**Hand-over after the visit: solar module laminator**

The customer assembles solar modules and wants to bond glass, EVA film, cells and backsheet in his own hall. He needs a laminator with a loading section, a heated vacuum press and an unloading section in one line. We expect to sell 40 a year. It is a mid-priced machine: buyers compare prices, but they also count scrapped modules.

**Work**
- Three laminates per batch, each 1960 x 990 mm, arriving glass down.
- A batch every 18 minutes, including 12 minutes of pressing. Three shifts.
- Curing at up to 160 °C, within ±2 K over the laminates. Ready from cold in 3 hours.
- 100 Pa or less within 2 minutes, before pressing starts.
- Pressing pressure adjustable up to one atmosphere and applied gradually, because cells crack.
- The loading and unloading sections each carry 250 kg, spread out. The next batch waits on one while the last cools on the other.

**Site**
- Neighbouring tables carry the glass at 1040 mm. Steps along the way must stay within 5 mm.
- Room for the machine: 15 m long, 4 m wide, 3.6 m high, with everything that sticks out or moves.
- The floor takes 15 t for the whole machine.
- 380 V, three phases, 50 Hz, at most 65 kW. Compressed air at 0.6 MPa.
- Clean, dry indoor hall. Hot EVA gives off acetic acid, and residue sticks to whatever it touches.

**People**
- Operators work along one side and wipe the hot surface daily. They need at least 250 mm of clear height in the open press.
- If air or power fails, nothing heavy may come down.
- Nobody may be able to reach into the press while it closes.

## Design

**What the vacuum does to a press this size**

Three laminates side by side take 1960 x 2970 mm. I give the chamber 2200 x 3610 mm clear, which leaves 640 mm along the line for gaps. The seal runs 32 mm outside that. Air therefore presses on 2264 x 3674 mm at 0.101 MPa, about 840 kN, down on the lid and up under the heated platen.

The worst moment is pumping. Once a diaphragm presses on the laminates, it pushes the platen back down with nearly the same force.

**Lifting the lid straight up**

A lid hinged along one long side needs only one row of drives. It stays almost closed beside its hinge, though, and the bars that pull the laminates through pass up to 31 mm above the platen. The lid has to rise level.

Four corner cylinders would do that, but four must be kept in step. I use two, in columns at the middle of the long sides. Chains and shafts tie both sides together.

The lid with its carriages weighs an estimated 2835 kg, or 27.8 kN. Two cylinders of bore 200 give 37.7 kN at 0.6 MPa. Bore 160 would give 24 kN and fail.

Each column has two 50 mm guide rods. On the far side the bushes are oval, with 3 mm of float each way, because the hot lid widens.

**Keeping 840 kN from bending things**

The lid roof is 16 mm plate on ribs at most 435 mm apart. A cross rib with its strip of roof reaches about 130 MPa at the sling hole in midspan. S235 carries that. Where ribs cross they are slotted half way, so the welds there must carry the compression in the cross ribs' upper halves.

A free 60 mm platen would bow more than 5 mm (0.09 p a⁴/E t³, a = 2264 mm). Stiffness alone would take about 100 mm of steel and 3 t more, which uses up the floor limit. Instead the 60 mm platen is bolted down to three beams of 250 x 250 x 16 tube in S355. Even if their 14 bolts took all of the 800 kN left by the platen's weight, with no help from the lid's rim, that is 57 kN each on average, or 235 MPa in an M20 thread. The hardest-pulled bolt, and fatigue at 80 batches a day, must be worked out before release. Four more bolts hold the ends.

The platen must still grow. At 180 °C an end bolt moves 3.5 mm, so the 25 mm shoulders stand in 36 mm holes and slide on spring-loaded washers. One close hole and one slot locate the plate. Mica bars 43 mm high keep its heat out of the beams.

**Even heat**

Electric rods in the platen are simpler, but a dead one leaves a cold stripe under a module. Circulating oil evens this out. Fifteen 28 mm passages lie 145 mm apart, and the bolts stand midway between them.

With all fifteen in parallel, 10 m³/h would creep at 0.3 m/s. Five passes of three give 1.5 m/s. At a running load of about 12 kW the oil cools about 2.3 K from inlet to outlet.

Four 12 kW elements heat the oil. Platen and oil hold about 2.2 MJ/K, so 140 K takes 1.8 hours before losses.

**Pumping and pressing**

The two chambers hold about 240 L. A 70 L/s pump needs 240/70 x ln(1000) = 24 s at full speed. The rest of the two minutes is for line losses and vapour.

A 4 mm silicone diaphragm is clamped under the lid by a frame with 44 screws. The frame's inner edge is rounded to R16, so the silicone strains 11% as it bends round it. A proportional throttle lets in at most 7 L/s, so pressing pressure rises by no more than about 30 mbar a second.

Four poppet valves in one aluminium block connect each chamber to pump or air. The main surfaces in the fumes are bare steel, stainless steel, aluminium, silicone, PTFE or FKM.

**Carrying sticky laminates through**

One belt through the whole line would put 3 mm of fabric between platen and glass, six times the thickness of a 0.5 mm PTFE-glass cloth. So the press has its own transport: two cloth sheets drawn round by a pair of chains. One lies on the platen while the other waits below. A brush sweeps the returning sheet and drops out of the way of the pull bar.

Separate belts load and unload. The outfeed belt is silicone on glass fabric, because it takes hot laminates. Each belt slides on a steel deck over five folded bearers. With 250 kg and the bed's own weight these see about 55 MPa.

**Holding the lid up, keeping hands out**

Each cylinder has a spring-applied rod lock for 30 kN, and check valves hold its air. Hooks swing under pins on the lid's carriages at three heights. One hook alone sees 150 MPa in its 55 x 20 mm shank, at rest. The jolt as the lid drops 5 mm onto it must still be added, here and in the chain shafts.

Light curtains cover the operator's side. A scanner closes the area under and round them, and two more watch the back.

**Making forty a year**

Forty machines pay for no casting patterns or press tools. Frames are sawn tube and laser-cut plate, welded. Covers are cut and folded. The lid's sealing grooves are milled after welding, when its frames have finished moving.

The platen is gun drilled, stress relieved, ported and ground. A milled channel under a welded cover would leave many more metres of weld to hold back hot oil. Guide rods are nitrided and ground.

Pumps, cylinders, chains, bearings, controls and three identical gearmotors are bought.

**Order of assembly**

1. Weld and level the base; fit lift cylinders, brush, heater, pipes and valves.
2. Bolt down the platen, then fit rollers, chains and sheets.
3. Set the finished lid on the platen and build carriages and columns round it.
4. Bring up both conveyors, then the vacuum pump and the electrical cabinet.
5. Hang covers, tank, light curtains and doors.

**Check against the brief**

- Three laminates: met. The sheet is 2160 mm wide and the chamber 3610 mm long.
- 18 minutes: met on paper. Transport 23 s, lid 20 s each way, pumping 120 s, pressing 720 s and venting about 30 s make 15.6 minutes.
- 160 °C: met; the platen is laid out for 180 °C. The ±2 K is to be tested.
- 3 hours from cold: 1.8 hours plus losses, to be tested.
- 100 Pa in 2 minutes: to be tested.
- Pressing pressure: met, adjustable to one atmosphere. Whether cells stand the 30 mbar a second is to be tested.
- Acetic acid: to be tested, as the platen and the clamp frame are bare steel. So is how well the brush keeps residue off the cloth.
- 250 kg per section: met, rated 300 kg. The bearers then see about 60 MPa, and S235 carries 235.
- Line height: met. Belts run at 1038 mm and the sheet at 1035.5 mm; the largest step is 3 mm.
- Space: met. 13.31 m long and 3.61 m wide, or about 3.77 m with a door open. Height is 3.19 m, and about 3.26 m with the lid fully up. Drawing out a 1.9 m heating element for service needs more room than this on the operator's side, and the buyer must be asked whether he can clear it.
- 15 t: estimated at 12 to 13.5 t with oil, to be weighed.
- Supplies: met, 0.6 MPa and under 62 kW of the 65: 48 kW of heaters, and 9.4 kW of motors even at 70% efficiency.
- 250 mm access: met with the lid fully up, at 400 mm. Its slack release sheet then hangs to about 290 mm above the platen. At the lowest hook position, 255 mm, there is too little room for wiping.
- Lid stays up: met by calculation while both sides hold, but one rod lock alone has only 8% in hand. Larger locks must replace them before release, each able to hold the whole lid alone with the margin its maker asks for raised loads. If one hook holds alone, its catch pin bends to about 250 MPa. The upper chain shaft on the other side then bends to about 700 MPa at rest, and about twice that or more in the jolt, where its hardened 42CrMo4 yields near 1000, and its bearings carry 13.9 kN each, above their static rating of about 11 kN. Before release, catch pins, chain shafts and their bearings must be made strong enough for either side to hold the lid alone. The brush does sink 46 mm when its air fails, but inside the covers. Before release it must be made to stay where it is, up or down, when air or power fails, and the transport must then stop, or a pull bar hits the brush. The model has none of these changes yet: it still shows the 30 kN locks, the weaker catch pins, chain shafts and bearings, and the brush that sinks.
- No reach into the press: missed as drawn. The near scanner's field stands 40 mm outside the lid, and a hand at 2 m/s crosses that in 0.02 s, before any scanner responds. It must move out as far as the real stopping times, still to be tested, demand.
- Middle price: not costed, and open until that is done. The gun-drilled platen is the expensive choice.

Three more points stay open. The platen still rises an estimated 1.1 mm during pumping; whether the seal follows must be worked out. The end seals close on the cloth, so its edges may leak; if they do, the seal must be softer. The diaphragm lasts an estimated 3000 cycles, which is 900 hours, or under six weeks of running day and night. A tougher one must be found, or the buyer asked if he accepts that.

design.py (build123d, millimetres) builds the pieces and their assembly, and ends with product, the parts list, where each made piece names the folder of its shop programs. Part 1 of 11:

FILE: design.py
"""Solar module laminator: infeed belt, oil-heated vacuum press with a lid between two columns, outfeed belt.

The origin is on the floor under the middle of the press. Modules run toward +y; the operator stands at +x.
"""
import functools
import itertools
import math

from build123d import *


# Materials and finishes
STEEL, STRONG, SHEET, GALVANISED = "mild steel S235", "structural steel S355", "steel DC01", "galvanised steel DX51D"
C45, ALLOY, STAINLESS, ALUMINIUM = "steel C45", "alloy steel 42CrMo4", "stainless steel 304", "aluminium 6061-T6"
CREAM, BLACK, MOTOR_BLUE, SILVER = "#c8d487 paint", "#17181a paint", "#46647f paint", "#b4b7b8 paint"
ZINC, BRIGHT, BLACKENED, BLACK_PLASTIC, GREY_PLASTIC = "zinc steel", "steel", "blackened steel", "black plastic", "#c4c7c4 plastic"

# Stock
TUBE, TUBE_WALL = 80, 4  # square tube of all frames
LIGHT_WALL, HEAVY_WALL = 3, 8  # of the arms; of tubes that carry a bearing
SKIN, CASE = 1.5, 2  # sheet of doors and panels; of cabinet and cladding
LONG_BEND = 3  # inside radius of folds over two metres, made in a wider die
PRESS_FIT, BUSH_FIT, BRUSH_FIT, HUB_PLAY = 0.014, 0.07, 0.15, 0.04  # on the diameter; journals are m5

# Standard parts: thread: (head across, head high, key)
HEADS = {
    "ISO4762": {4: (7, 4, 3), 5: (8.5, 5, 4), 6: (10, 6, 5), 8: (13, 8, 6), 10: (16, 10, 8), 12: (18, 12, 10), 16: (24, 16, 14),
        20: (30, 20, 17)},
    "ISO7380": {4: (7.6, 2.2, 2.5), 5: (9.5, 2.75, 3), 6: (10.5, 3.3, 4), 8: (14, 4.4, 5)},
    "ISO4017": {8: (13, 5.3, 0), 10: (16, 6.4, 0), 12: (18, 7.5, 0), 16: (24, 10, 0), 20: (30, 12.5, 0), 24: (36, 15, 0)},
    "DIN6921": {8: (13, 8.1, 0), 14: (18, 12.8, 0), 20: (27, 17.1, 0)},
    "TAPPING": {4.2: (8, 3.5, 2.5), 4.8: (9.1, 4, 3)},
}
CLEAR = {4: 4.5, 5: 5.5, 6: 6.6, 8: 9, 10: 11, 12: 13.5, 14: 15.5, 16: 17.5, 20: 22, 24: 26}
HEAD_FLANGES = {8: (18, 1.2), 14: (29.9, 2.1), 20: (43, 3)}  # DIN 6921: across and thick
ACCESS = {6: 11, 8: 22, 20: 60}  # in a tube's far wall: head and key pass, and the screw clamps the near wall alone
# A wall of 4 is tapped M8 at most, and such a screw is tightened to 12 Nm with thread locker
RELIEF_W, RELIEF_DEEP = 6, 2  # where a turned thread meets a shoulder
SHAFT, COLLAR = 30, 36  # journals and shoulders of all shafts
BEARING_D, BEARING_W, BEARING_SPLIT, BEARING_SEAT = 62, 16, 40.2, 61.98  # 6206, in a seat N7
BALL_TRACK_D, BALL_TRACK_W = 36.5, 5  # the inner ring's raceway
PILLOW_H, PILLOW_L, PILLOW_PITCH, PILLOW_FOOT, PILLOW_SLOT, PILLOW_BOLT = 43, 165, 121, 17, (17, 21), 14  # pillow block UCP206
KEY_W, KEY_H, KEY_L, KEY_SUNK, KEYWAY = 8, 7, 36, 4, 3.3  # DIN 6885 A; it bears 135 MPa in the hub at 170 N m, 240 at 300
HUB_D, HUB_L, HUB_SCREW_AT, HUB_BACK = 56, 40, 20, 14  # a drive sprocket's hub reaches back behind its teeth
SEALING_RING_T = 1.5  # copper, DIN 7603 A
# Roller chains to ISO 606: (pitch, roller, tooth width, plate height, width over the pins)
CHAIN_08B, CHAIN_10B, CHAIN_16B = (12.7, 8.51, 7.2, 11.8, 17), (15.875, 10.16, 9, 14.7, 19.6), (25.4, 15.88, 16, 21, 35)

# Levelling feet
FOOT_D, FOOT_H, FOOT_PAD, FOOT_HEX, FOOT_HEX_H, FOOT_NUT, FOOT_NUT_T, FOOT_THREAD = 100, 85, 12, 24, 6, 30, 10, 20
FOOT_PLATE, FOOT_FLANGE_T, FOOT_CORNER = 22, 7, 18

SILL_Z = 55  # underside of all frames
SILL_TOP = SILL_Z + TUBE

# Conveyors, as the infeed stands; the outfeed is the same, turned round
CONVEYOR_X, NOSE_Y, TAIL_Y, OUTFEED_GAP = 1230, -6515, -2265, 60
FRAME_X, INNER_X = CONVEYOR_X - TUBE / 2, CONVEYOR_X - TUBE
RAIL_H, RAIL_Z, CAP_T, STILE_T, RAIL_PLATE_T = 160, 960, 6, 12, 1.5
PHOTOCELL_YS, PHOTOCELL_Z, BEAM_OVER_BELT = (-2650, -6100), 1022, 2.5
RAIL_BOTTOM, RAIL_TOP = RAIL_Z - RAIL_H / 2, RAIL_Z + RAIL_H / 2
BAY, MIDDLE_Y = 1530, -4400
POST_YS = [MIDDLE_Y - BAY, MIDDLE_Y, MIDDLE_Y + BAY]
FRAME_START, FRAME_END = POST_YS[0] - TUBE / 2, TAIL_Y - STILE_T
POST_H, POST_Z = RAIL_BOTTOM - SILL_TOP, (RAIL_BOTTOM + SILL_TOP) / 2
TIE_ZS, END_SCREW_PITCH = (SILL_Z + TUBE / 2, 710), 2160
ROLLER_D, ROLLER_WALL, ROLLER_L, ROLLER_DISC = 150, 5, 2196, 12
CROWN, CROWN_L = 1.5, 400  # the rollers taper at both ends, and so centre the belt
IDLER_Y, DRIVER_Y = -6360, -2355
BELT_W, BELT_T = 2180, 3
BLOCK_T, JOURNAL_X = 20, 1132
ROLLER_FLOAT, FLOATING_SEAT, FLOATING_BLOCK_T = 4, 62.04, 25  # each way, for rails welded to 2 and a warm roller's 0.8; seat F7
TAKEUP_GAP, LUG_HOLE = 2.5, 12  # between each block of an idler and its rail

GUIDE_L, GUIDE_H, GUIDE_Y, GUIDE_PITCH, GUIDE_SCREWS = 340, 20, -6336, 106, 322
TAKEUP, TAKEUP_T, TAKEUP_NOSE, TAKEUP_TAPPED, TAKEUP_STUD_L, LUG_T = 50, 32, 55, 20, 110, 15
LUG_Y = IDLER_Y - TAKEUP_NOSE - TAKEUP - LUG_T
BLOCK_BOLTS = [(-65, 55), (-65, -55)]
BEARERS, BEARER_PITCH, BEARER_Y, RAIL_PLATE_SCREWS, BED_BOLT_Z = 5, 620, -4390, (70, 84), 976
BEARER_W, BEARER_T, BEARER_TAB, DECK_T, DECK_EDGE, DECK_END_L = 104, 4, 90, 2, 50, 595
DECK_L = (BEARERS - 1) * BEARER_PITCH + BEARER_W
DECK_Z = RAIL_Z + ROLLER_D / 2 - DECK_T
STRINGER_W, STRINGER_H, STRINGER_X = 40, 80, 600
BED_GAP, BED_SHOULDER, BED_SLOT = 3, 10, (14, 10.4)  # between a bed and the rail on its floating side

SKID_POST_X, SKID, SKID_WALL, SKID_TOP = 790, 40, 2, RAIL_BOTTOM
DRIVE_TEETH, DRIVE_X, MOTOR_H, MOTOR_PLATE_T, MOTOR_SHIMS = 25, JOURNAL_X - HUB_L + HUB_BACK, 110, 10, 11
DRIVE_SPROCKET, DRIVE_SCREW_AT = (CHAIN_08B, DRIVE_TEETH, HUB_L, (HUB_BACK,)), 30
MOTOR_Z, BELT_MOTOR_Y = SILL_TOP + MOTOR_PLATE_T + MOTOR_SHIMS + MOTOR_H, -2535
MOTOR_FEET = [(x, y) for x in (50, 180) for y in (-65, 65)]  # from the sprocket's hub

# Doors, grips and hinges
DOOR_GAP, DOOR_DEPTH = 3, 22
DOOR_W, NARROW_DOOR_W, DOOR_H = 720, 547, POST_H - 2 * DOOR_GAP
GRIP_L, GRIP_W, GRIP_RIM, GRIP_DEEP, GRIP_WALL, GRIP_EDGE, NARROW_GRIP_EDGE = 124, 34, 4, 14, 1.5, 72, 110
HINGE_H, HINGE_PITCH, HINGE_LEAF, KNUCKLE_D = 70, 510, 3, 14
HINGE_AXIS = (8, DOOR_GAP / 2)
DOOR_SWING = 110
LOCK_UP, LOCK_D, LOCK_TURN, LOCK_SQUARE, CAM_REACH, CAM_W, CAM_T = 44, 18, 90, 8, 60, 20, 4
KEEPER_T, MULLION_W, MULLION_FOOT, REBATE_H, GUARD_SWITCH_UP, GUARD_SWITCH_PITCH = 5, 70, 40, 40, 48, 100
PANEL_SCREWS = 660

# End cabinet
CABINET_D, CABINET_H, CABINET_LIP, CABINET_Z = 280, 688, 30, 406
CABINET_Y = FRAME_START - CABINET_D
HATCH_W, HATCH_H, HATCH_X, HATCH_GRIPS = 1195, 625, 599.5, (894, 472)
FAN, FAN_DEEP, FAN_SCREWS, FAN_Y, FAN_PITCH, FAN_MOUTH, FAN_WIRE = 135, 38, 116, 145, 275, 128, 1.6

# Controls: on the fourth door (from its hinge line and middle), in boxes, and on the arm
BUTTON_Z, BUTTON_PITCH, BUTTON_Y, BUTTON_HOLE = 250, 136, -342, 22.5
GAUGE_Z, GAUGE_Y, GAUGE_PITCH, SELECTOR_PITCH, GAUGE_D, GAUGE_BODY = 68, -349, 392, 124, 92, 80
BOX_W, BOX_H, BOX_BASE, BOX_COVER, BOX_SCREWS = 72, 88, 32, 54, [(-27, 32), (27, -32)]
START_BOX_Z, STOP_BOX_Z, BACK_BOX_Y = 996, 812, -6390
ARM, ARM_X, ARM_Y, ARM_Z, ARM_TOP, ARM_FOOT_T, ARM_SCREWS = 60, 1398, -2855, 955, 1132, 10, 82
SCREEN_TILT, SCREEN_W, SCREEN_H, SCREEN_DEEP, SCREEN_PLATE_T, SCREEN_PLATE_SCREWS = 45, 320, 258, 102, 6, 100
DISPLAY_W, DISPLAY_H, DISPLAY_RIM, DISPLAY_T, DISPLAY_DEEP = 280, 214, 14, 5, 42
BEZEL_DEEP = 24

# Light curtains: a sender on each flank of the near column shines to a receiver on a post
CURTAIN, CURTAIN_X, CURTAIN_TOP, CURTAIN_FOOT_T, CURTAIN_SCREWS = 40, 1550, 1435, 10, 56
CURTAIN_YS, CURTAIN_ZS, CURTAIN_BAR_Z = (-2175, 2990), (762, 982), 1294
CURTAIN_BAR_W, CURTAIN_BAR_L, CURTAIN_BAR_T, CURTAIN_BAR_SCREWS = 28, 252, 12, [(0, -116), (0, 116)]
SCANNER_W, SCANNER_H, SCANNER_EAR_T, SCANNER_SCREWS, SCANNER_LEAD_UP = 102, 152, 6, [(0, -88), (0, 88)], 60  # at the back
SIDE_SCANNER_X, SCANNER_BRACKET_T, SCANNER_SIDE_LEAD = 1268, 8, 42  # in the near column

# Press base and its covers
BASE_X, BASE_Y, BASE_POST_Y, SKIRT_Z = 1330, 2215, 870, 45
SIDE_X, SPAN_X, CORNER_Y = BASE_X - CASE - TUBE / 2, BASE_X - CASE - TUBE, BASE_Y - TUBE / 2
BEAM_H, BEAM_WALL, BEAM_Z, CROSS_BEAMS, CROSS_BEAM_PITCH = 160, 6, 852, 5, 850
PLATEN_BEAM, PLATEN_BEAM_WALL = 250, 16  # the three middle cross beams
BEAM_BOTTOM, BEAM_TOP = BEAM_Z - BEAM_H / 2, BEAM_Z + BEAM_H / 2
OUTER_TIE_Y, INNER_TIE_Y = 1520, 220
COLUMN_Y = 320
SEAM, SEAM_ZS, SCREW_EDGE, SEAM_BAR_T = 2, (SKIRT_Z - 1, 446, 848), 24, 6
LOW_SEAMS, HIGH_SEAMS = (BASE_Y, 1612, 910, COLUMN_Y), (BASE_Y, 1195, COLUMN_Y)
CHEEK_YS, CHEEK_TOP, SLOPE_Z, SLOPE_TOP, SLOPE_IN, SLOPE_LIP = (1900, 2300), 1112, 930, 1105, 90, 30
SLOPE_L, SLOPE_Y = CHEEK_YS[0] - COLUMN_Y - SEAM, (CHEEK_YS[0] + COLUMN_Y) / 2
GUARD_X, GUARD_Z, GUARD_END = 1188, 1052, 2150
GUARD_Y = (GUARD_END + COLUMN_Y) / 2
BRIDGE_YS, BRIDGE_T = (2085, 2315), 4
TONGUE_Y, GAP_LEFT, GAP_COVER_H, GAP_COVER_T = 2580, 7, POST_H - 4, 3

# Platen
PLATEN_W, PLATEN_L, PLATEN_T, PLATEN_TOP = 2370, 3780, 60, 1035
PLATEN_BOTTOM = PLATEN_TOP - PLATEN_T
PASSAGES, PASSAGE_PITCH, PASSAGE_D = 15, 145, 28
GALLERY_W, GALLERY_H, GALLERY_DEEP, GALLERY_STRIP, SOCKET = 2090, 32, 90, 10, 8
# The oil makes five passes of three passages. Middle and width of the galleries at the outfeed's end; the others are turned round
GALLERIES = [(k * PASSAGE_PITCH, GALLERY_W - (PASSAGES - joins) * PASSAGE_PITCH) for k, joins in ((-4.5, 6), (1.5, 6), (6, 3))]
PLATEN_BOLT_XS, PLATEN_BOLT_HOLE = [k * PASSAGE_PITCH for k in (-4.5, -1.5, 1.5, 4.5)], 36
SHOULDER_D, SHOULDER_HEAD, SHOULDER_THREAD_L = 25, (36, 18, 12), 27  # ISO 7379, M20; the head across, high and its key
SLIDE_WASHER_D, SLIDE_WASHER_T, DISC_SPRING_D, DISC_SPRING_H = 56, 8.5, 50, 2.5  # DIN 2093 B 50 is 3.4 high when free, 2 when flat
# Two more bolts locate the platen, in a close hole and in a slot: it grows away from its middle
LOCATING_BOLTS, LOCATING_HOLE = [(-PASSAGE_PITCH / 2, 0), (PASSAGE_PITCH / 2, CROSS_BEAM_PITCH)], 25.5

EYE_BOLT_X, EYE_BOLT_Y = 1160, 1200

PLATEN_RAMP, PLATEN_BLEED_AT = (15, 4), (1865, 10.5)
INSULATOR_W, LAGGING_W, LAGGING_T = 60, 2040, 40
OIL_D, OIL_WALL, OIL_PORT_X, OIL_PORT_Y = 42, 3, -900, 1845  # the inlet; the outlet lies at the opposite corner
AIR_GROOVE_W, AIR_GROOVE_L, AIR_GROOVE_DEEP, AIR_GROOVE_XS = 6, 3560, 18, (1085, 1095)  # too narrow for a fold of the diaphragm


VACUUM_D, VACUUM_WALL, VACUUM_PORT_X, VACUUM_PORT_Y, VACUUM_PORT_DEEP = 57, 3, 1072, -478, 55

# Transport sheets and brush
CLOTH, CLOTH_W = 0.5, 2160
SHEET_ROLLER_D, SHEET_ROLLER_Y, SHEET_TEETH, SHEET_CHAIN_X, SHEET_DRIVE_X = 120, 1996, 26, 1205, 1226
SHEET_RISE = BEAM_H + 2 * PILLOW_H
SHEET_SPROCKET_X, SHEET_HUB_X = SHEET_CHAIN_X + CHAIN_10B[2] / 2, SHEET_DRIVE_X - HUB_BACK
PULL_BAR_L, PULL_BAR_W, PULL_BAR_H, PULL_BAR_WALL, PULL_BAR_CLEAR = 2366, 50, 25, 3, 6  # it sags 2 of its 6 over the platen
PULL_BAR_Y = SHEET_ROLLER_Y + SHEET_ROLLER_D / 2 + PULL_BAR_CLEAR + PULL_BAR_H / 2
PULL_STRIP_W, PULL_STRIP_T, PULL_SCREWS, PULL_SCREW_PITCH, PULL_TAB_X, PULL_TAB_W, PULL_TAB_T = 20, 3, 5, 510, 1171, 40, 3
HEM_D, SPRING_L, SPRING_TILT, SPRING_WIRE, SPRING_XS = 9, 85, 7, 3.2, range(-765, 766, 510)
SPRING_BODY_D, SPRING_CONE_L = 26, 10
SPRING_HOOK, SPRING_HOLES, SPRING_WEB = 250, (16, 5), 6.5  # a hook goes in by the large hole, and its tip comes up in the small one
CHAIN_RAIL_T, CHAIN_RAIL_L, CHAIN_RAIL_RAMP = 8, 3680, (60, 8)
RETURN_RAIL_L, RETURN_RAIL_W, RETURN_RAIL_H, RETURN_RAIL_T, RETURN_RAIL_Z, RETURN_RAMP = 2880, 58, 40, 4, 655, (50, 18)
RETURN_SCREW_DOWN, RETURN_TIE_YS = 24, (300, 700)
BRUSH_Y, BRUSH_D, BRUSH_STROKE, BRUSH_TILT = 1595, 160, 50, 22  # it sinks square to its chain, whose centres change by 0.7
BRUSH_DOWN = (SHEET_ROLLER_D + BRUSH_D) / 2 + CLOTH
BRUSH_Z = BEAM_BOTTOM - PILLOW_H - BRUSH_DOWN
LIFTER_W, LIFTER_L, LIFTER_H, LIFTER_PLATE_T, LIFTER_RODS, LIFTER_ROD_D = 50, 150, 100, 22, 86, 16
LIFTER_TOP, LIFTER_SCREWS, LIFTER_PORT = -PILLOW_H - LIFTER_PLATE_T - BRUSH_STROKE, [(-63, -72), (63, -10)], (0, -88)
HANGER_T, HANGER_W, HANGER_H, HANGER_FLANGE, HANGER_Y = 6, 210, 400, 60, BRUSH_Y + 62
ADJUSTER_Y, ADJUSTER_L, ADJUSTER_DROP = PILLOW_L / 2 - SHEET_ROLLER_Y, 65, 10
CHAIN_TAKEUP, NUT_BAR_T = 35, 12  # more than a pair of links
HOME_X, HOME_Y, HOME_BRACKET_T = 1130, -PULL_BAR_Y - PULL_BAR_H / 2 - 5, 6

# Lid
LID_Z, LID_TOP, LID_X, LID_Y, STROKE = 1290, 1650, 1140, 1838, 400
LID_OPEN = LID_Z - PLATEN_TOP - CLOTH
RIM_X, RIM_Y, RIM_W, RIM_T, CLAMP_T, DIAPHRAGM_T = 1180, 1885, 80, 45, 25, 4
WORK_X, WORK_Y = RIM_X - RIM_W, RIM_Y - RIM_W
RIM_Z = LID_Z + CLAMP_T + DIAPHRAGM_T
RIM_TOP, RIB_TOP = RIM_Z + RIM_T, LID_TOP - CASE
CLAMP_BOLT_EDGE, END_BOLTS, END_BOLT_PITCH, SIDE_BOLTS, SIDE_BOLT_PITCH = 22, 8, 317, 14, 280
CLAMP_BOLT_HOLE, CLAMP_WASHER_D, CLAMP_WASHER_T = 17, 29, 3  # a frame 70 K hotter than the rim moves its corner bolts 1.8
CLAMP_ROUND = 16  # the diaphragm is strained 11% as it bends down round the clamp frame
CORD_IN, CORD_BEND, SEAL_D, SEAL_GROOVE, CORD_D, CORD_GROOVE = 32, 20, 14, (13.6, 10.5), 6, (7.5, 4.5)
ROOF_UP, ROOF_T, LID_WALL_T, RIB_T, CROSS_RIB_YS = 5, 16, 20, 10, (175, 610, 1045, 1480)
ROOF_TOP = RIM_Z + ROOF_UP + ROOF_T
LONG_RIB_X, RIB_PAD_T, SKIRT_SCREWS = 718, 10, (48, 116)
RELEASE_BAR_T, RELEASE_BAR_W, RELEASE_REBATE, RELEASE_SCREW_XS = 3, 20, (20.5, 6.5), range(-1020, 1021, 680)
RELEASE_CORNER = 10  # of the rebate
HOSE_D, HOSE_GROOVE_D, HOSE_GROOVES, LID_PORT_L, LID_PORT_BORE = 38, 36, ((82, 87), (95, 100)), 110, 32
HOSE_WALL, CUFF_ON, CUFF_OVER, CLIP_W = 3, 36, 10, 12

# Columns, as the near one stands; the far one is turned round
COLUMN_IN, COLUMN_OUT, COLUMN_TOP, TOP_T = 1290, 1800, 2535, 8
FRAME_OUT, FRAME_Y = COLUMN_OUT - CASE, COLUMN_Y - CASE
LEG_XS, LEG_Y = (COLUMN_IN + TUBE / 2, FRAME_OUT - TUBE / 2), FRAME_Y - TUBE / 2
OUTRIGGER_H, TABLE_T, SHOE_T, SHOE_BOLT = 140, 25, 20, 62
TABLE_TOP = BEAM_TOP + TABLE_T
SHELF_Z, SHELF_T, HEAD_T, STRAP_T, STRAP_YS, STRAP_ZS = 2290, 20, 16, 10, (216, LEG_Y), (2355, 2475)
SHELF_TOP = SHELF_Z + SHELF_T
CROSSBAR_Z, CROSSBAR_BOLTS = 2430, [(0, -18), (0, 18)]
CARRIAGE_Z, CARRIAGE_T, CARRIAGE_W, CARRIAGE_END, FLANGE_W, FLANGE_T, WEB_Y, WEB_T = 1445, 16, 450, 1545, 500, 25, 170, 12
CARRIAGE_H, CARRIAGE_MID, CARRIAGE_X, CARRIAGE_BOLTS = LID_TOP - CARRIAGE_Z, (LID_TOP + CARRIAGE_Z) / 2, LID_X + FLANGE_T, (434, 130)
ROD_X, ROD_PITCH, ROD_D, SLEEVE_D, SLEEVE_L, BUSH_D, BUSH_L = 1375, 240, 50, 84, 340, 64, 70
BUSH_BORE, FLOAT = 50.15, 3  # the bore closes 0.05 when pressed; the far side of the lid floats along x, as heat widens it
LIFT_THREAD, LIFT_COLLAR_D, LIFT_COLLAR_T, LIFT_NECK_D, LIFT_FLATS, LIFT_NECK_L = 36, 76, 16, 50, 42, CARRIAGE_T + 0.3
ROD_L, ROD_PLAY, ROD_THREAD, ROD_FLATS, ROD_FLAT_ZS = SHELF_Z - TABLE_TOP, 0.08, 24, 46, (28, 52)
BUSH_FLANGE_D, BUSH_FLANGE_T, GREASE_GROOVE, WIPER_D, WIPER_T = 76, 12, (52, (-24, -20)), 60, 7
LIFT_X, LIFT_BORE, LIFT_CAP, LIFT_BOLTS, PISTON_T = 1500, 200, 60, 175, 60  # ISO 15552
ROD_LOCK_D, ROD_LOCK_H = 130, 200  # either lock alone holds the lid's 27.8 kN at any height
LEVEL_X, LEVEL_TEETH, UPRIGHT_CHAIN_Y, CROSS_CHAIN_Y, ANCHOR_H = 1630, 17, 145, 85, 100
ANCHOR_T, ANCHOR_FOOT, ANCHOR_PIN, ANCHOR_PIN_PITCH = 25, (14, 34), 8.4, 3 * CHAIN_16B[0]
LEVEL_ZS = (SILL_Z + OUTRIGGER_H + PILLOW_H, SHELF_TOP + PILLOW_H)
LEVEL_SHAFT_HRC = 38  # quenched and tempered: they carry half the lid when one lock or hook holds it alone
HEAD_HUB_L, HEAD_SCREW_AT = 38, 26
HOOK_Z, HOOK_T, HOOK_PIN, HOOK_LEVER, HOOK_STROKE, CATCH_Z, CATCH_D, HOOK_MOUNT_X = 2240, 20, 20, 100, 20, 1900, 24, 60
HOOK_NOTCHES, HOOK_SHANK = 3, (-73, -18)
CLEVIS_W, CLEVIS_GAP, CLEVIS_ROOT, PIVOT_THREAD, PIVOT_HEAD, PIVOT_HEAD_T, PIVOT_FLATS = 60, HOOK_T + 0.4, 34, 16, 30, 10, 24
CLADDING_IN, CLADDING_SCREWS = 1304, [(1350, 125), (1330, 1200), (1330, 2505)]
WINDOW_W, WINDOW_H, WINDOW_T, WINDOW_SLOT = 78, 272, 15, (22, 200)
HOOD_W, HOOD_OUT, HOOD_ZS, HAND_HOLE = 400, 390, (112, 800), (220, 260)
SENSOR_ROD_AT, SENSOR_ROD_D, SENSOR_ROD_ZS = (-1268, 334), 20, (1125, 2180)
BEACON_X, BEACON_D, STACK_D, STACK_BASE, STACK_TIER = 1565, 116, 70, 83, 62

# Energy chain: links with a bend of 20 degrees in the arch
LINK_PITCH, LINK_H, LINK_W, LINK_WALL, LINK_BEND = 133, 90, 150, 4, 20
LINK_BENDS, LINK_STOPS = [0] + 9 * [LINK_BEND] + 7 * [0], (-10, 29)
CHAIN_X, CHAIN_Z = -1440, 2688
CHAIN_END_X = CHAIN_X + LINK_PITCH / math.tan(math.radians(LINK_BEND / 2))
CHAIN_END_Z = CHAIN_Z - 7 * LINK_PITCH
CHAIN_SCREWS = [(-LONG_RIB_X - CHAIN_END_X, y) for y in (-88, 88)]

# Vacuum circuit
KF50, KF40, KF_WEB, KF_NECK = (75, 52.2), (55, 41.2), 3.9, 20  # ISO 2861: outside and recess
PIPE_X, PIPE_Z, VACUUM_BEND, BRANCH_HOLE = -1286, 735, 90, 44  # pipes leave the loop of the transport sheets sideways
VALVE_X, VALVE_TOP, VALVE_W, VALVE_L, VALVE_H, VALVE_PITCH, PORT_DOWN, PORT_OUT = -600, 490, 130, 420, 110, 100, 32, 45
VALVE_Y, PORT_Z = VACUUM_PORT_Y + VALVE_PITCH, VALVE_TOP - PORT_DOWN
PORT_X = VALVE_X - VALVE_W / 2 - PORT_OUT - KF_WEB / 2
VALVE_PORTS, PORT_END = ((-VALVE_PITCH, 40), (VALVE_PITCH, HOSE_D - 1)), 30  # clear of the bonnets' screws
BOWL_D, BOWL_DEEP, SEAT_D, VENT_D, STEM_D, STEM_TOP, VALVE_LIFT = 80, 60, 45, 30, 20, 25, 15
BONNET, BONNET_T, BONNET_H, BONNET_SCREWS, ACTUATOR, ACTUATOR_H, ACTUATOR_SCREWS = 98, 12, 45, 82, 64, 50, [(25, 25), (-25, -25)]
SPIGOT_H, STEM_PLAY, BONNET_GROOVE, STEM_GROOVE = 4, 0.1, (91.4, 83, 2.3), (25.8, (6, 10.8))
DISC_D, DISC_T, STEM_TAPPED, SUMP_W, SUMP_DEEP = 70, 10, 20, 50, 35
DOVETAIL_D, DOVETAIL_MOUTH, DOVETAIL_DEEP, DOVETAIL_ANGLE, DOVETAIL_ENTRY = 58.3, 4.7, 4.2, 76, 7  # grips a cord of 5.3
DOVETAIL_FLOOR = DOVETAIL_MOUTH + 2 * DOVETAIL_DEEP / math.tan(math.radians(DOVETAIL_ANGLE))
BELLOWS_D, BELLOWS_L, BELLOWS_X = 70, 120, 700
THROTTLE_D, THROTTLE_L, THROTTLE_BORE, THROTTLE_SOCKET = 54, 90, 8, (-40, 0, 45)
SUMP_T, SUMP_SCREWS, STAND_T, STAND_BOLTS = 12, (84, 170), 10, [(-100, -85), (100, -85)]
LINE_Z, LINE_END_Y, HOSE_END_Y, FILTER_L, INLET_Z = 225, 2100, 3050, 300, 450
PUMP_Y = HOSE_END_Y + FILTER_L
PUMP_FEET = [(x, y) for x in (-180, 180) for y in (200, 600)]
PUMP_CLIP_AT = (138, 1025, 190)  # holds the cable on the motor's cowl
INLET_D, EXHAUST_D, EXHAUST_BORE, PIPE_PITCH, PIPE_THREAD_L = 60, 48, 41, 2.309, 18  # pipe threads R 2 and R 1 1/2
EXHAUST_X, EXHAUST_AT, EXHAUST_L = -285, (520, 370), 400
SUPPORT_W, SUPPORT_T, SUPPORT_PLAY = 100, 8, 1

# Oil circuit
OIL_BEND, OIL_X, OIL_Z, SUCTION_Y, VOLUTE, DISCHARGE = 65, -1000, 370, -950, 90, 140
OIL_FLANGE_D, OIL_FLANGE_T, OIL_FLANGE_BOLTS, OIL_GASKET_T = 120, 16, 90, 2  # DN32 PN6
OIL_PUMP_FEET = [(x, y) for x in (-125, 125) for y in (-200, -500)]
HEATER, HEATER_WALL, HEATER_L, HEATER_INLET_X, HEATER_OUTLET_UP, SADDLE_X, SADDLE_H = 300, 10, 2000, 880, 90, 790, 60
HEATER_Z, HEATER_CORNER, JACKET_T = SILL_TOP + SADDLE_H + HEATER / 2, 1.5 * HEATER_WALL, 25
ELEMENT_PITCH, ELEMENT_THREAD, ELEMENT_GASKET_T, ELEMENT_SOCKET, HEATER_END_T = 136, 68, 2.5, 25, 12
TANK_X, TANK_W, TANK_D, TANK_ZS, TANK_WALL, TANK_FLOOR_T, TANK_TOP_T, TANK_STRAP_T = -1575, 470, 280, (1400, 2415), 4, 12, 20, 8
TANK_Y, TANK_FACE = -FRAME_Y - TANK_STRAP_T - TANK_D / 2, TANK_X + TANK_W / 2
TANK_BOLT_ZS = (TANK_ZS[0] - 40, TANK_ZS[1] + 40)
GLASS_Y, GLASS_ZS, FLOAT_AT, FLOAT_SOCKET, FLOAT_THREAD = -495, (1900, 2385), (-400, 1980), 20, 36
EXPANSION_AT, EXPANSION_D, DRAIN_AT = (-1400, -400), 21, (-1385, -530)
OIL_SWITCH_AT, OIL_SWITCH_L, HEATER_DRAIN_AT, OIL_LAGGING_D, OIL_LAGGING_L = (-50, -80), 120, (-128, 0), 82, 1500
HEATER_BLEED_AT, ELEMENT_WAY = (132, 60), 116
OIL_MOTOR, VACUUM_MOTOR = (190, (-270, -600), 0), (260, (680, 1040), 190)  # diameter, span and height of the axis

# Electrics in the end cabinet, air units and sensors
MOUNT_W, MOUNT_H, MOUNT_RISE, MOUNT_FLANGE, MOUNT_AT, MOUNT_SCREW_PITCH = 2000, 540, 18, 25, (-50, 65), 1800
DIN_W, DIN_H, DIN_L, DIN_YS = 35, 7.5, 1830, (105, -185)  # top-hat rail to IEC 60715
DUCT, DUCT_DEEP, DUCT_YS, DUCT_X, DUCT_SLOT, DUCT_PITCH, DUCT_SCREWS = 60, 100, (220, -10), 950, 40, 50, 1150
EARTH_AT, FRAME_EARTH_Y, ISOLATOR_Z, GLAND_Z, GLAND_D = (-975, -225), -1680, -130, -260, 50
EARTH_STRAP_Z, SHELL_EARTH_AT, MAINS_D = 290, (-860, -257), 33
ISOLATOR_H, ISOLATOR_PITCH, ISOLATOR_POLES_IN, ISOLATOR_MOUTH = 100, 22, 50, 12
OUTLET_AT, OUTLET_W, OUTLET_H, OUTLET_R = (1056, 171), 180, 64, 16
AIR_X, AIR_Y, AIR_T, AIR_H, AIR_SCREWS = 1000, (INNER_TIE_Y + BASE_POST_Y) / 2, 6, 420, [(-65, 52), (65, 52)]
AIR_UNITS, AIR_END = [(x, 250) for x in (-220, 0, 170, 330)], 415  # filter regulator, valve island, dump valve, lift valve
AIR_AXIS, AIR_SIDES, LIFT_VALVE_H, ISLAND_H = 46, [(-40, 70), (-65, 65), (-25, 25), (-25, 25)], 64, 84
LIFT_OUTLETS, PILOT_OUTLETS = [(u, v) for u in (-12, 12) for v in (18, -18)], [(u, v) for u in range(-50, 31, 20) for v in (-8, 8)]
TWIN_OUTLETS, BRUSH_OUTLETS = [(30, 24), (30, 40)], [(50, 22), (50, 38)]  # the fifth valve works both hooks, the sixth the brush
LOCK_OUTLETS = [(-12, 42), (12, 42)]  # on the lift valve's inlet gallery: the rod locks open only while the dump valve gives air
AIR_INLET_AT, AIR_INLET_THREAD, AIR_ELBOW, AIR_ELBOW_Z = (COLUMN_OUT - HOOD_W / 2, LEG_Y - 2, 425), 30, 28, -32
INLET_BRACKET_H, INLET_BRACKET_T = 70, 8
AIR_SOCKETS = [(52, -70, AIR_AXIS), (0, -30, 30), (0, -60, 30), (0, -115, 30)]
PROBE_AT, HEATER_PROBES, TAPPING_Z = (PASSAGE_PITCH / 2, 200), [(90, -80), (30, -80)], -25
SENSOR_L, SENSOR_GAP, PRESSURE_SENSOR_L, NIPPLE_L, NIPPLE_UP = 45, 2, 92, 26, 14
HOME_SWITCH_OUT, GUARD_SWITCH_OUT, SENSOR_NUT_T = 36, DOOR_DEPTH - SKIN - SENSOR_GAP, 4  # from the face that the lock nut bears on
# Units on the rails: width, height, depth, poles, bore of the terminals
RAIL_UNITS = {
    "Control breaker": (36, 85, 75, 2, 6), "Power supply": (63, 125, 120, 4, 4), "Controller": (175, 100, 82, 36, 3),
    "Analogue module": (45, 100, 82, 7, 3), "Safety relay": (90, 100, 120, 16, 3), "Temperature limiter": (36, 90, 70, 4, 3),
    "Drive breaker": (54, 85, 75, 3, 6), "Drive contactor": (45, 77, 95, 5, 6), "Vacuum pump starter": (45, 125, 125, 5, 6),
    "Oil pump starter": (45, 125, 110, 5, 6), "Heater contactor": (85, 120, 130, 5, 10), "Heater breaker": (54, 85, 75, 3, 8),
    "Supply terminals": (184, 80, 60, 11, 12), "Control terminals": (620, 50, 48, 119, 3), "Inverter": (72, 142, 150, 7, 4),
    "Solid state relay": (110, 130, 150, 7, 8), "Load terminals": (66, 56, 52, 8, 5), "Fan terminals": (36, 50, 48, 6, 3)}

# Ways of the cables and hoses
TRAY_H, TIE_SLOT, TIE_SLOT_PITCH, TIE_ROW_PITCH, TIE_HOLE = 20, (6, 20), 20, 100, 9
INFEED_TRAY_W, INFEED_TRAY_L, INFEED_TRAY_EDGE = 170, 1825, 1140
PRESS_TRAY_W, PRESS_TRAY_L, PRESS_TRAY_EDGE, TRAY_COVER_L = 136, 2000, 1247, 240
CROSS_TRAYS = [(-CORNER_Y, 530), (-BASE_POST_Y, 480), (0, 480), (BASE_Y + TUBE / 2, SILL_TOP - TRAY_H)]
MIDDLE_TRAY_W, PUMP_TRAY_W, PUMP_TRAY_L, PUMP_TRAY_AT = 100, 50, 2160, (-350, 3420)
TIE_BRIDGE_L, TIE_BRIDGE_H, TIE_BRIDGE_X, TIE_BRIDGE_EDGE = 1600, 50, 50, -6180
STRIP_W, POST_STRIP_ZS, COLUMN_STRIP_ZS = 60, (250, 850), (1200, 2200)
DOOR_ROD_D, DOOR_ROD_AT = 6, (-14, 158)
AIR_EDGE, AIR_RISER_Z = INNER_TIE_Y - 30, 400
STILE_TIE_ZS, AIR_TIE_Y, AIR_TIE_ZS, STAND_TIE_Z = (400, 700), 230, (500, 538), 345
CABLE_HOLE, GROMMET_D, GROMMET_BORE, POST_GLAND_D, POST_GLAND_ZS, START_CABLE_Z, BUTTON_CABLE_D = 16, 22, 14, 16, (190, 220), 868, 8
RAIL_ENTRY_YS, PROBE_WAY = (-2980, -2340), (20, 800)  # into the infeed's rail and the outfeed's; through the middle cross beam
FITTINGS = {6: (12, 14), 12: (20, 22), 16: (26, 22)}  # hose: push-in fitting across and long
GLAND_L, BOX_WALL, TERMINALS_IN = 24, 4, 64  # cable entries of motors and heaters
GEARMOTOR_BOX, PUMP_BOX, ELEMENT_HEAD, ELEMENT_GLANDS = (290, 0, 120, 90), 110, 120, 40
LIFT_PORT_X, LOCK_PORT_Y, LIFT_PORT_ZS = -128, 35, (-LIFT_CAP / 2, -STROKE - PISTON_T - 1.5 * LIFT_CAP)
HOOK_BODY, HOOK_PORT_XS, ACTUATOR_PORT_ZS = 48, (16, 44), (10, 40)
HOOK_PLATE_W, HOOK_TIE_ZS, HOOK_SWITCH_AT = 100, (-15, 75), (HOOK_STROKE + 40, 0, -HOOK_BODY / 2 - 3)
CONTACT_H, CONTACT_DEEP, CURTAIN_LEAD_UP = 40, 48, 90


# ---------------------------------------------------------------- Features

PIECES, PLACED, BOXES = {}, {}, {}
WAY = {"X": Vector(1, 0, 0), "Y": Vector(0, 1, 0), "Z": Vector(0, 0, 1)}
ACROSS = {"X": Plane.YZ, "Y": Plane.XZ, "Z": Plane.XY}  # a sketch across X has (y, z), across Y (x, z), across Z (x, y)
TO_X, TO_NX, TO_Y, TO_NY, TO_NZ = Rot(0, 90, 0), Rot(0, -90, 0), Rot(-90, 0, 0), Rot(90, 0, 0), Rot(180, 0, 0)  # where a piece's z points
HERE, HALF_TURN, QUARTER_TURN = Location(), Rot(0, 0, 180), Rot(0, 0, 90)
BOTH = (1, -1)
UP, DOWN, FRONT, BACK, UPSTREAM, DOWNSTREAM = (0, 0, 1), (0, 0, -1), (1, 0, 0), (-1, 0, 0), (0, -1, 0), (0, 1, 0)


def piece_name(make):
    return make.__name__.removeprefix("make_").replace("_", " ").capitalize()


def made(material, finish, **more):
    """Enters a made piece in the parts list."""
    def enter(make):
        PIECES[piece_name(make)] = {"folder": make.__name__.removeprefix("make_"), "material": material, "finish": finish, **more}
        return functools.cache(make)
    return enter


def bought(name, finish=None, **more):
    """Enters a bought piece in the parts list."""
    def enter(make):
        PIECES[piece_name(make)] = {"bought": name, **({"finish": finish} if finish else {}), **more}
        return functools.cache(make)
    return enter


def limits(span):
    """A span is (from, to), or a size about zero."""
    return tuple(sorted(span)) if isinstance(span, tuple) else (-span / 2, span / 2)


def grid(us, vs):
    return list(itertools.product(us, vs))


def corners(u, v):
    return grid(limits(u), limits(v))


def row(count, pitch, middle=0):
    return [middle + (k - (count - 1) / 2) * pitch for k in range(count)]


def polar(r, degrees):
    return r * math.cos(math.radians(degrees)), r * math.sin(math.radians(degrees))


def bolt_circle(d, count, start=0):
    return [polar(d / 2, start + 360 * k / count) for k in range(count)]


def point(axis, along, at):
    return ACROSS[axis].from_local_coords(tuple(at)) + WAY[axis] * along


def threads(axis, d, pitch, span, at=((0, 0),), male=False):
    return [{"male": male, "d": d, "pitch": pitch, "from": list(point(axis, span[0], a)), "to": list(point(axis, span[1], a))} for a in at]


def outline(points):
    """A sketch through corners (u, v) or (u, v, radius)."""
    twice_area = sum(a[0] * b[1] - b[0] * a[1] for a, b in zip(points, [*points[1:], points[0]]))
    with BuildSketch() as s:
        Polygon(*[tuple(c[:2]) for c in (points if twice_area > 0 else points[::-1])], align=None)
        for u, v, radius in (c for c in points if len(c) == 3):
            fillet(s.vertices().sort_by_distance((u, v, 0))[0], radius)
    return s.sketch


def oblong(w, h, r=0, wall=0):
    """A rectangle with corner radius r, a slot if r is half its width, a frame if it has a wall."""
    with BuildSketch() as s:
        for inset, mode in ((0, Mode.ADD), (wall, Mode.SUBTRACT))[:2 if wall else 1]:
            a, b = w - 2 * inset, h - 2 * inset
            if 2 * r >= min(w, h):
                SlotOverall(max(a, b), min(a, b), rotation=0 if a > b else 90, mode=mode)
            elif r > inset:
                RectangleRounded(a, b, r - inset, mode=mode)
            else:
                Rectangle(a, b, mode=mode)
    return s.sketch


def disc(d, bore=0):
    with BuildSketch() as s:
        Circle(d / 2)
        if bore:
            Circle(bore / 2, mode=Mode.SUBTRACT)
    return s.sketch


def hexagon(across_flats):
    with BuildSketch() as s:
        RegularPolygon(across_flats / 2, 6, major_radius=False)
    return s.sketch


def pad(axis, sketch, span, at=((0, 0),), mode=Mode.ADD):
    """Extrudes a sketch over a span of the axis, once at each place."""
    start, end = limits(span)
    faces = [Pos(point(axis, start, a)) * ACROSS[axis].location * f for a in at for f in sketch.faces()]
    extrude(faces, end - start, dir=WAY[axis], mode=mode)


def pocket(axis, sketch, span, at=((0, 0),)):
    pad(axis, sketch, span, at, Mode.SUBTRACT)


def boss(axis, d, span, at=((0, 0),), bore=0):
    pad(axis, disc(d, bore), span, at)


def drill(axis, d, span, at=((0, 0),)):
    pocket(axis, disc(d), span, at)


def block(x, y, z, mode=Mode.ADD):
    spans = [limits(s) for s in (x, y, z)]
    with Locations(tuple((a + b) / 2 for a, b in spans)):
        Box(*(b - a for a, b in spans), mode=mode)


def notch(x, y, z):
    block(x, y, z, Mode.SUBTRACT)


def box_tube(axis, span, w=TUBE, h=TUBE, wall=TUBE_WALL):
    pad(axis, oblong(w, h, 1.5 * wall, wall), span)


def turned(profile, mode=Mode.ADD):
    """Revolves corners (r, z) about z."""
    revolve([Plane.XZ.location * f for f in outline(profile).faces()], Axis.Z, mode=mode)


def stepped(*steps, lead=1):
    """A shaft along z from steps (d, from, to), with a lead-in at both ends."""
    side = [(d / 2, z) for d, *ends in steps for z in ends]
    (r0, z0), (r1, z1) = side[0], side[-1]
    turned([(0, z0), (r0 - lead, z0), (r0, z0 + lead), *side[1:-1], (r1, z1 - lead), (r1 - lead, z1), (0, z1)])


def thread_relief(d, shoulder, way):
    pocket("Z", disc(d, d - 2 * RELIEF_DEEP), (shoulder, shoulder + way * RELIEF_W))


def fold(line, t, r=None):
    """The section of a sheet that lies left of a line, bent at its corners with an inside radius r, or one thickness."""
    at, r = [Vector(*c) for c in line], r or t
    ways = [(b - a).normalized() for a, b in zip(at, at[1:])]
    right, left = [], []
    for c, a, b in zip(at, [ways[0], *ways], [*ways, ways[-1]]):
        off = c + Vector(-a.Y - b.Y, a.X + b.X) * (t / (1 + a.dot(b)))
        turn = a.cross(b).Z
        radii = ((), ()) if abs(turn) < 1e-9 else ((r + t,), (r,)) if turn > 0 else ((r,), (r + t,))
        right.append((c.X, c.Y, *radii[0]))
        left.append((off.X, off.Y, *radii[1]))
    return outline(right + left[::-1])


def tray(y, z, depth, t=SKIN, r=None):
    """A panel with its face on x = 0 and four edges folded back."""
    (y0, y1), (z0, z1), relief = limits(y), limits(z), t + (r or t)
    pad("Z", fold([(-depth, y0), (0, y0), (0, y1), (-depth, y1)], t, r), (z0 + relief, z1 - relief))
    pad("Y", fold([(-depth, z0), (0, z0), (0, z1), (-depth, z1)], t, r), (y0 + relief, y1 - relief))


def mitred_tube(size, wall, length, start=0, end=0):
    """Square tube along z; an end that is 1 or -1 is sawn at 45 degrees, rising or falling toward +x."""
    box_tube("Z", (-size, length + size), size, size, wall)
    pad("Y", outline([(-size, -start * size), (size, start * size), (size, length + end * size), (-size, length - end * size)]), 2 * size,
        mode=Mode.INTERSECT)


def bent_line(points, radius):
    with BuildLine() as way:
        FilletPolyline(*points, radius=radius)
    return way.wire()


def pipe(points, d, wall, radius):
    """A bent tube through corner points; its origin is the first."""
    at = [Vector(c) - Vector(points[0]) for c in points]
    sweep([Plane((0, 0, 0), z_dir=at[1]).location * f for f in disc(d, d - 2 * wall).faces()], bent_line(at, radius))


def push_in(axis, hose, face, way, at):
    """Fittings for a hose that stand on a face, toward + or - of the axis."""
    d, length = FITTINGS[hose]
    boss(axis, d, (face, face + way * length), at, bore=hose / 2)


def terminal_box(x, y, top, w):
    """A motor's terminal box with its board, and a gland toward +y."""
    _, board, z = box_terminals(x, y, top, w)
    pad("Z", oblong(w, w, 8), (top - 65, top), [(x, y)])
    boss("Y", 24, (y, y + w / 2 + GLAND_L), [(x, z)])
    notch((x + BOX_WALL - w / 2, x - BOX_WALL + w / 2), (board, y + w / 2 - BOX_WALL), (z - 20, top - BOX_WALL))
    drill("Y", 10, (board, board + TERMINALS_IN), [(x, z)])


def box_terminals(x, y, top, w):
    return x, y + w / 2 + GLAND_L - TERMINALS_IN, top - 25


def tie_slots(width, length):
    """Rows of slots for cable ties in a sheet on z = 0."""
    rows = row(2 * int(length / TIE_ROW_PITCH / 2), TIE_ROW_PITCH)
    pocket("Z", oblong(*TIE_SLOT), (0, CASE), grid(row((width - 12) // TIE_SLOT_PITCH + 1, TIE_SLOT_PITCH), rows))


# ---------------------------------------------------------------- Families of pieces

def screw(standard, d, length):
    across, high, key = HEADS[standard][d]
    with BuildPart() as p:
        if standard == "ISO4017":
            pad("Z", hexagon(across), (0, high))
        elif standard == "DIN6921":
            pad("Z", hexagon(across), (0, high))
            boss("Z", HEAD_FLANGES[d][0], (0, HEAD_FLANGES[d][1]))
        elif standard == "ISO4762":
            boss("Z", across, (0, high))
        else:
            turned([(0, 0), (across / 2, 0), (across / 2, high, 0.8 * high), (0, high)])
        if key:
            pocket("Z", hexagon(key), (0.45 * high, high))
        boss("Z", d, (-length, 0))
    return p.part


def nut(d, across_flats, high):
    with BuildPart() as p:
        pad("Z", hexagon(across_flats), (0, high))
        drill("Z", d, (0, high))
    return p.part


def ring(d, bore, length):
    with BuildPart() as p:
        boss("Z", d, (0, length), bore=bore)
    return p.part


def plate(w, h, t, *holes, r=0):
    """A flat piece on z = 0; holes are (d, places)."""
    with BuildPart() as p:
        pad("Z", oblong(w, h, r), (0, t))
        for d, at in holes:
            drill("Z", d, (0, t), at)
    return p.part


def pitch_radius(chain, teeth):
    return chain[0] / 2 / math.sin(math.pi / teeth)


def tip_radius(chain, teeth):
    return round(pitch_radius(chain, teeth) + 0.35 * chain[1], 1)


def tooth_gap(chain, teeth):
    """A roller's seat and two straight flanks, toward +x."""
    pitch_r, seat, half_seat = pitch_radius(chain, teeth), 0.505 * chain[1], 70 - 45 / teeth
    foot = Vector(pitch_r, 0) + Vector(*polar(seat, 180 - half_seat))
    top = foot + Vector(*polar(0.7 * chain[1], 90 - half_seat))
    with BuildSketch() as s:
        with BuildLine():
            Polyline(foot, top, (top.X, -top.Y), (foot.X, -foot.Y))
            ThreePointArc((foot.X, -foot.Y), (pitch_r - seat, 0), foot)
        make_face()
    return s.sketch


def tooth_bevel(chain):
    """How far a tooth's sides are eased from its tip, and by how much."""
    return round(0.35 * chain[0]), round(0.1 * chain[0], 1)


def sprocket_blank(chain, teeth, length=HUB_L, rows=(0,)):
    tip, (down, eased), bore = tip_radius(chain, teeth), tooth_bevel(chain), (SHAFT + HUB_PLAY) / 2
    with BuildPart() as p:
        for z in rows:
            top = z + chain[2]
            turned([(0, z), (tip - down, z), (tip, z + eased), (tip, top - eased), (tip - down, top), (0, top)])
        boss("Z", HUB_D, (0, length - 3))
        boss("Z", COLLAR + 2, (0, length))
        turned([(0, 0), (bore + 1, 0), (bore, 1), (bore, length - 1), (bore + 1, length), (0, length)], Mode.SUBTRACT)
    return p.part

def sprocket(chain, teeth, length=HUB_L, rows=(0,), keyed=True, screw_at=HUB_SCREW_AT):
    """Teeth from z = 0, then a hub with a set screw M8 toward +x, over the keyway."""
    with BuildSketch() as gaps:
        with PolarLocations(0, teeth):
            add(tooth_gap(chain, teeth))
    with BuildPart() as p:
        add(sprocket_blank(chain, teeth, length, rows))
        pocket("Z", gaps.sketch, (0, length))
        drill("X", 8, (0, HUB_D / 2), [(0, screw_at)])
        if keyed:
            notch((0, SHAFT / 2 + KEYWAY), KEY_W, (0, length))
    return p.part


def keyseat(z):
    """In a journal along z, open toward +x."""
    pocket("X", oblong(KEY_W, KEY_L, KEY_W / 2), (SHAFT / 2 - KEY_SUNK, SHAFT), [(0, z)])


def roller_chain(chain, teeth, centres, second=0):
    """An endless chain round two sprockets along x, or four at the corners of a rectangle; its links are one band"""
    _, _, tooth, high, wide = chain
    out = pitch_radius(chain, teeth) + high / 2
    tip = tip_radius(chain, teeth)
    with BuildPart() as p:
        pad("Z", oblong(centres + 2 * out, second + 2 * out, out, high), wide)
        pocket("Z", oblong(centres + 2 * tip, second + 2 * tip, tip), tooth + 0.6)
    return p.part


# ---------------------------------------------------------------- Copies, joins and steps

def places(*patterns):
    """Every place that the patterns give, the first outermost; a pattern is one location or a list."""
    lists = [[pattern] if isinstance(pattern, Location) else pattern for pattern in patterns]
    return [functools.reduce(lambda a, b: a * b, chain) for chain in itertools.product(*lists)]


def spots(axis, along, at):
    return [Pos(point(axis, along, a)) for a in at]


def copies(make, *patterns):
    """The piece at each of its places; each copy's place and extent are kept under its name."""
    piece, at = make(), places(*patterns)
    extent = Solid.from_bounding_box(piece.bounding_box())
    for k, place in enumerate(at, 1):
        PLACED[f"{piece_name(make)}-{k}"] = place
        BOXES[f"{piece_name(make)}-{k}"] = (place * extent).bounding_box()
    return [place * piece for place in at]


def of(*pieces, where=lambda middle: True):
    """The copies of these pieces whose middle meets a condition."""
    return [c for piece in pieces for c in PLACED if c.rpartition("-")[0] == piece and where(BOXES[c].center())]


def nearest(piece, to, count=1):
    to = BOXES[to].center() if isinstance(to, str) else to
    return sorted(of(piece), key=lambda c: (BOXES[c].center() - to).length)[:count]


def meet(a, b):
    lap = sorted(min(p, q) - max(r, s) for p, q, r, s in zip(BOXES[a].max, BOXES[b].max, BOXES[a].min, BOXES[b].min))
    return lap[0] > -0.3 and lap[1] > 0.4


def joined(how, piece, *others):
    """A join from each copy of the piece to each copy of the others that it meets."""
    mates = of(*others)
    return [[a, b, how] for a in of(piece) for b in mates if a != b and meet(a, b)]


def facing(place, way=(0, 0, 1)):
    return [round(v, 6) + 0.0 for v in (place * Pos(way)).position - place.position]


def put(names, way, travel=300):
    """One step for each copy, coming from a way of the machine."""
    return [{"put": [c], "from": list(way), "travel": travel} for c in names]


def fit(names, way=(0, 0, 1), travel=60):
    """Steps for copies that come from a way of their own, as a screw comes from its head."""
    ways = {}
    for c in names:
        ways.setdefault((c.rpartition("-")[0], *facing(PLACED[c], way)), []).append(c)
    return [{"put": same, "from": list(key[1:]), "travel": travel} for key, same in ways.items()]


def fit_singly(names, way=(0, 0, 1), travel=60):
    return [step for c in names for step in fit([c], way, travel)]


def along(name, *moves):
    return {"put": [name], "path": [list(move) for move in moves]}


def unit(*pieces, way=(0, 0, 1), travel=100, where=lambda middle: True):
    """Steps for bought units of several parts, coming from a way of their first part."""
    return [{"put": [c, *(nearest(other, c)[0] for other in pieces[1:])], "from": facing(PLACED[c], way), "travel": travel}
        for c in of(pieces[0], where=where)]


def group(name, steps, way, travel=300):
    return [{"group": name, "steps": steps}, {"put": ["@" + name], "from": list(way), "travel": travel}]


def in_place(names, how="wound"):
    return [{"put": [c], "in_place": how} for c in names]


# ---------------------------------------------------------------- Conveyors

BED_BOLTS = [(y, BED_BOLT_Z) for y in row(BEARERS, BEARER_PITCH, BEARER_Y)]
RAIL_PLATE_HOLES = [(y + u, z + v) for y, z in BED_BOLTS for u, v in corners(*RAIL_PLATE_SCREWS)]
LENS_UP = RAIL_Z + ROLLER_D / 2 + BELT_T + BEAM_OVER_BELT - PHOTOCELL_Z
GUIDE_HOLES = grid(row(2, GUIDE_SCREWS, GUIDE_Y), row(2, GUIDE_PITCH, RAIL_Z))


def rail(side, plate_holes, entry, eye, foot=None, thread=0, screws=()):
    """A conveyor's rail for the side 1 or -1, with its origin at the nose; cables enter from below and leave behind a screwed foot."""
    def from_nose(holes):
        return [(y - NOSE_Y, z - RAIL_Z) for y, z in holes]

    with BuildPart() as p:
        box_tube("Y", (CAP_T, FRAME_END - NOSE_Y), TUBE, RAIL_H)
        for d, holes in [(6, GUIDE_HOLES), *([(8, BED_BOLTS)] if side > 0 else [])]:
            drill("X", CLEAR[d], (0, -side * TUBE), from_nose(holes))
            drill("X", ACCESS[d], (0, side * TUBE), from_nose(holes))
        if side < 0:
            drill("X", 8, (0, TUBE), from_nose(BED_BOLTS))
        if plate_holes:
            drill("X", 6, (0, side * TUBE), from_nose(plate_holes))
        drill("X", 8, (0, -side * TUBE), [(DRIVER_Y - NOSE_Y + y, z) for y, z in BLOCK_BOLTS])
        drill("Z", TUBE / 2 if entry in POST_YS else GROMMET_D, (-RAIL_H, 0), [(0, entry - NOSE_Y)])
        if foot:
            y, z = foot[0] - NOSE_Y, foot[1] - RAIL_Z
            drill("X", CABLE_HOLE, (0, side * TUBE), [(y, z)])
            drill("X", thread, (0, side * TUBE), [(y + u, z + v) for u, v in screws])
        drill("X", 12 if side > 0 else 8, (0, -side * TUBE), from_nose([(eye, PHOTOCELL_Z)]))
    return p.part


def bearing_seat(t, seat):
    """Seat of a 6206 in a block that lies against the rail on x = 0."""
    drill("X", seat, (-t, JOURNAL_X + BEARING_W - INNER_X))
    drill("X", BEARING_D - 8, (-t, 0))


def endless_belt():
    with BuildPart() as p:
        out = ROLLER_D + 2 * BELT_T
        pad("X", oblong(DRIVER_Y - IDLER_Y + out, out, out / 2, BELT_T), BELT_W)
    return p.part


@bought("swivel levelling foot 100 with solid steel base, spindle M20 with hexagon 24 and lock nut, for 40 kN", BLACK, grams=750,
    threads=threads("Z", FOOT_THREAD, 2.5, (FOOT_H, SILL_Z - FOOT_PLATE), male=True))
def make_foot():
    with BuildPart() as p:
        stepped((FOOT_D, 0, FOOT_PAD), (FOOT_THREAD, FOOT_PAD, FOOT_H))
        pad("Z", hexagon(FOOT_HEX), (FOOT_PAD, FOOT_PAD + FOOT_HEX_H))
        pad("Z", hexagon(FOOT_NUT), (SILL_Z - FOOT_PLATE - FOOT_NUT_T, SILL_Z - FOOT_PLATE))
    return p.part


@made(STEEL, CREAM, threads=threads("Z", FOOT_THREAD, 2.5, (0, FOOT_PLATE)))
def make_foot_plate():
    with BuildPart() as p:
        boss("Z", FOOT_D, (0, FOOT_FLANGE_T))
        pad("Z", oblong(TUBE, TUBE, FOOT_CORNER), (0, FOOT_PLATE))
        drill("Z", FOOT_THREAD, (0, FOOT_PLATE))
    return p.part
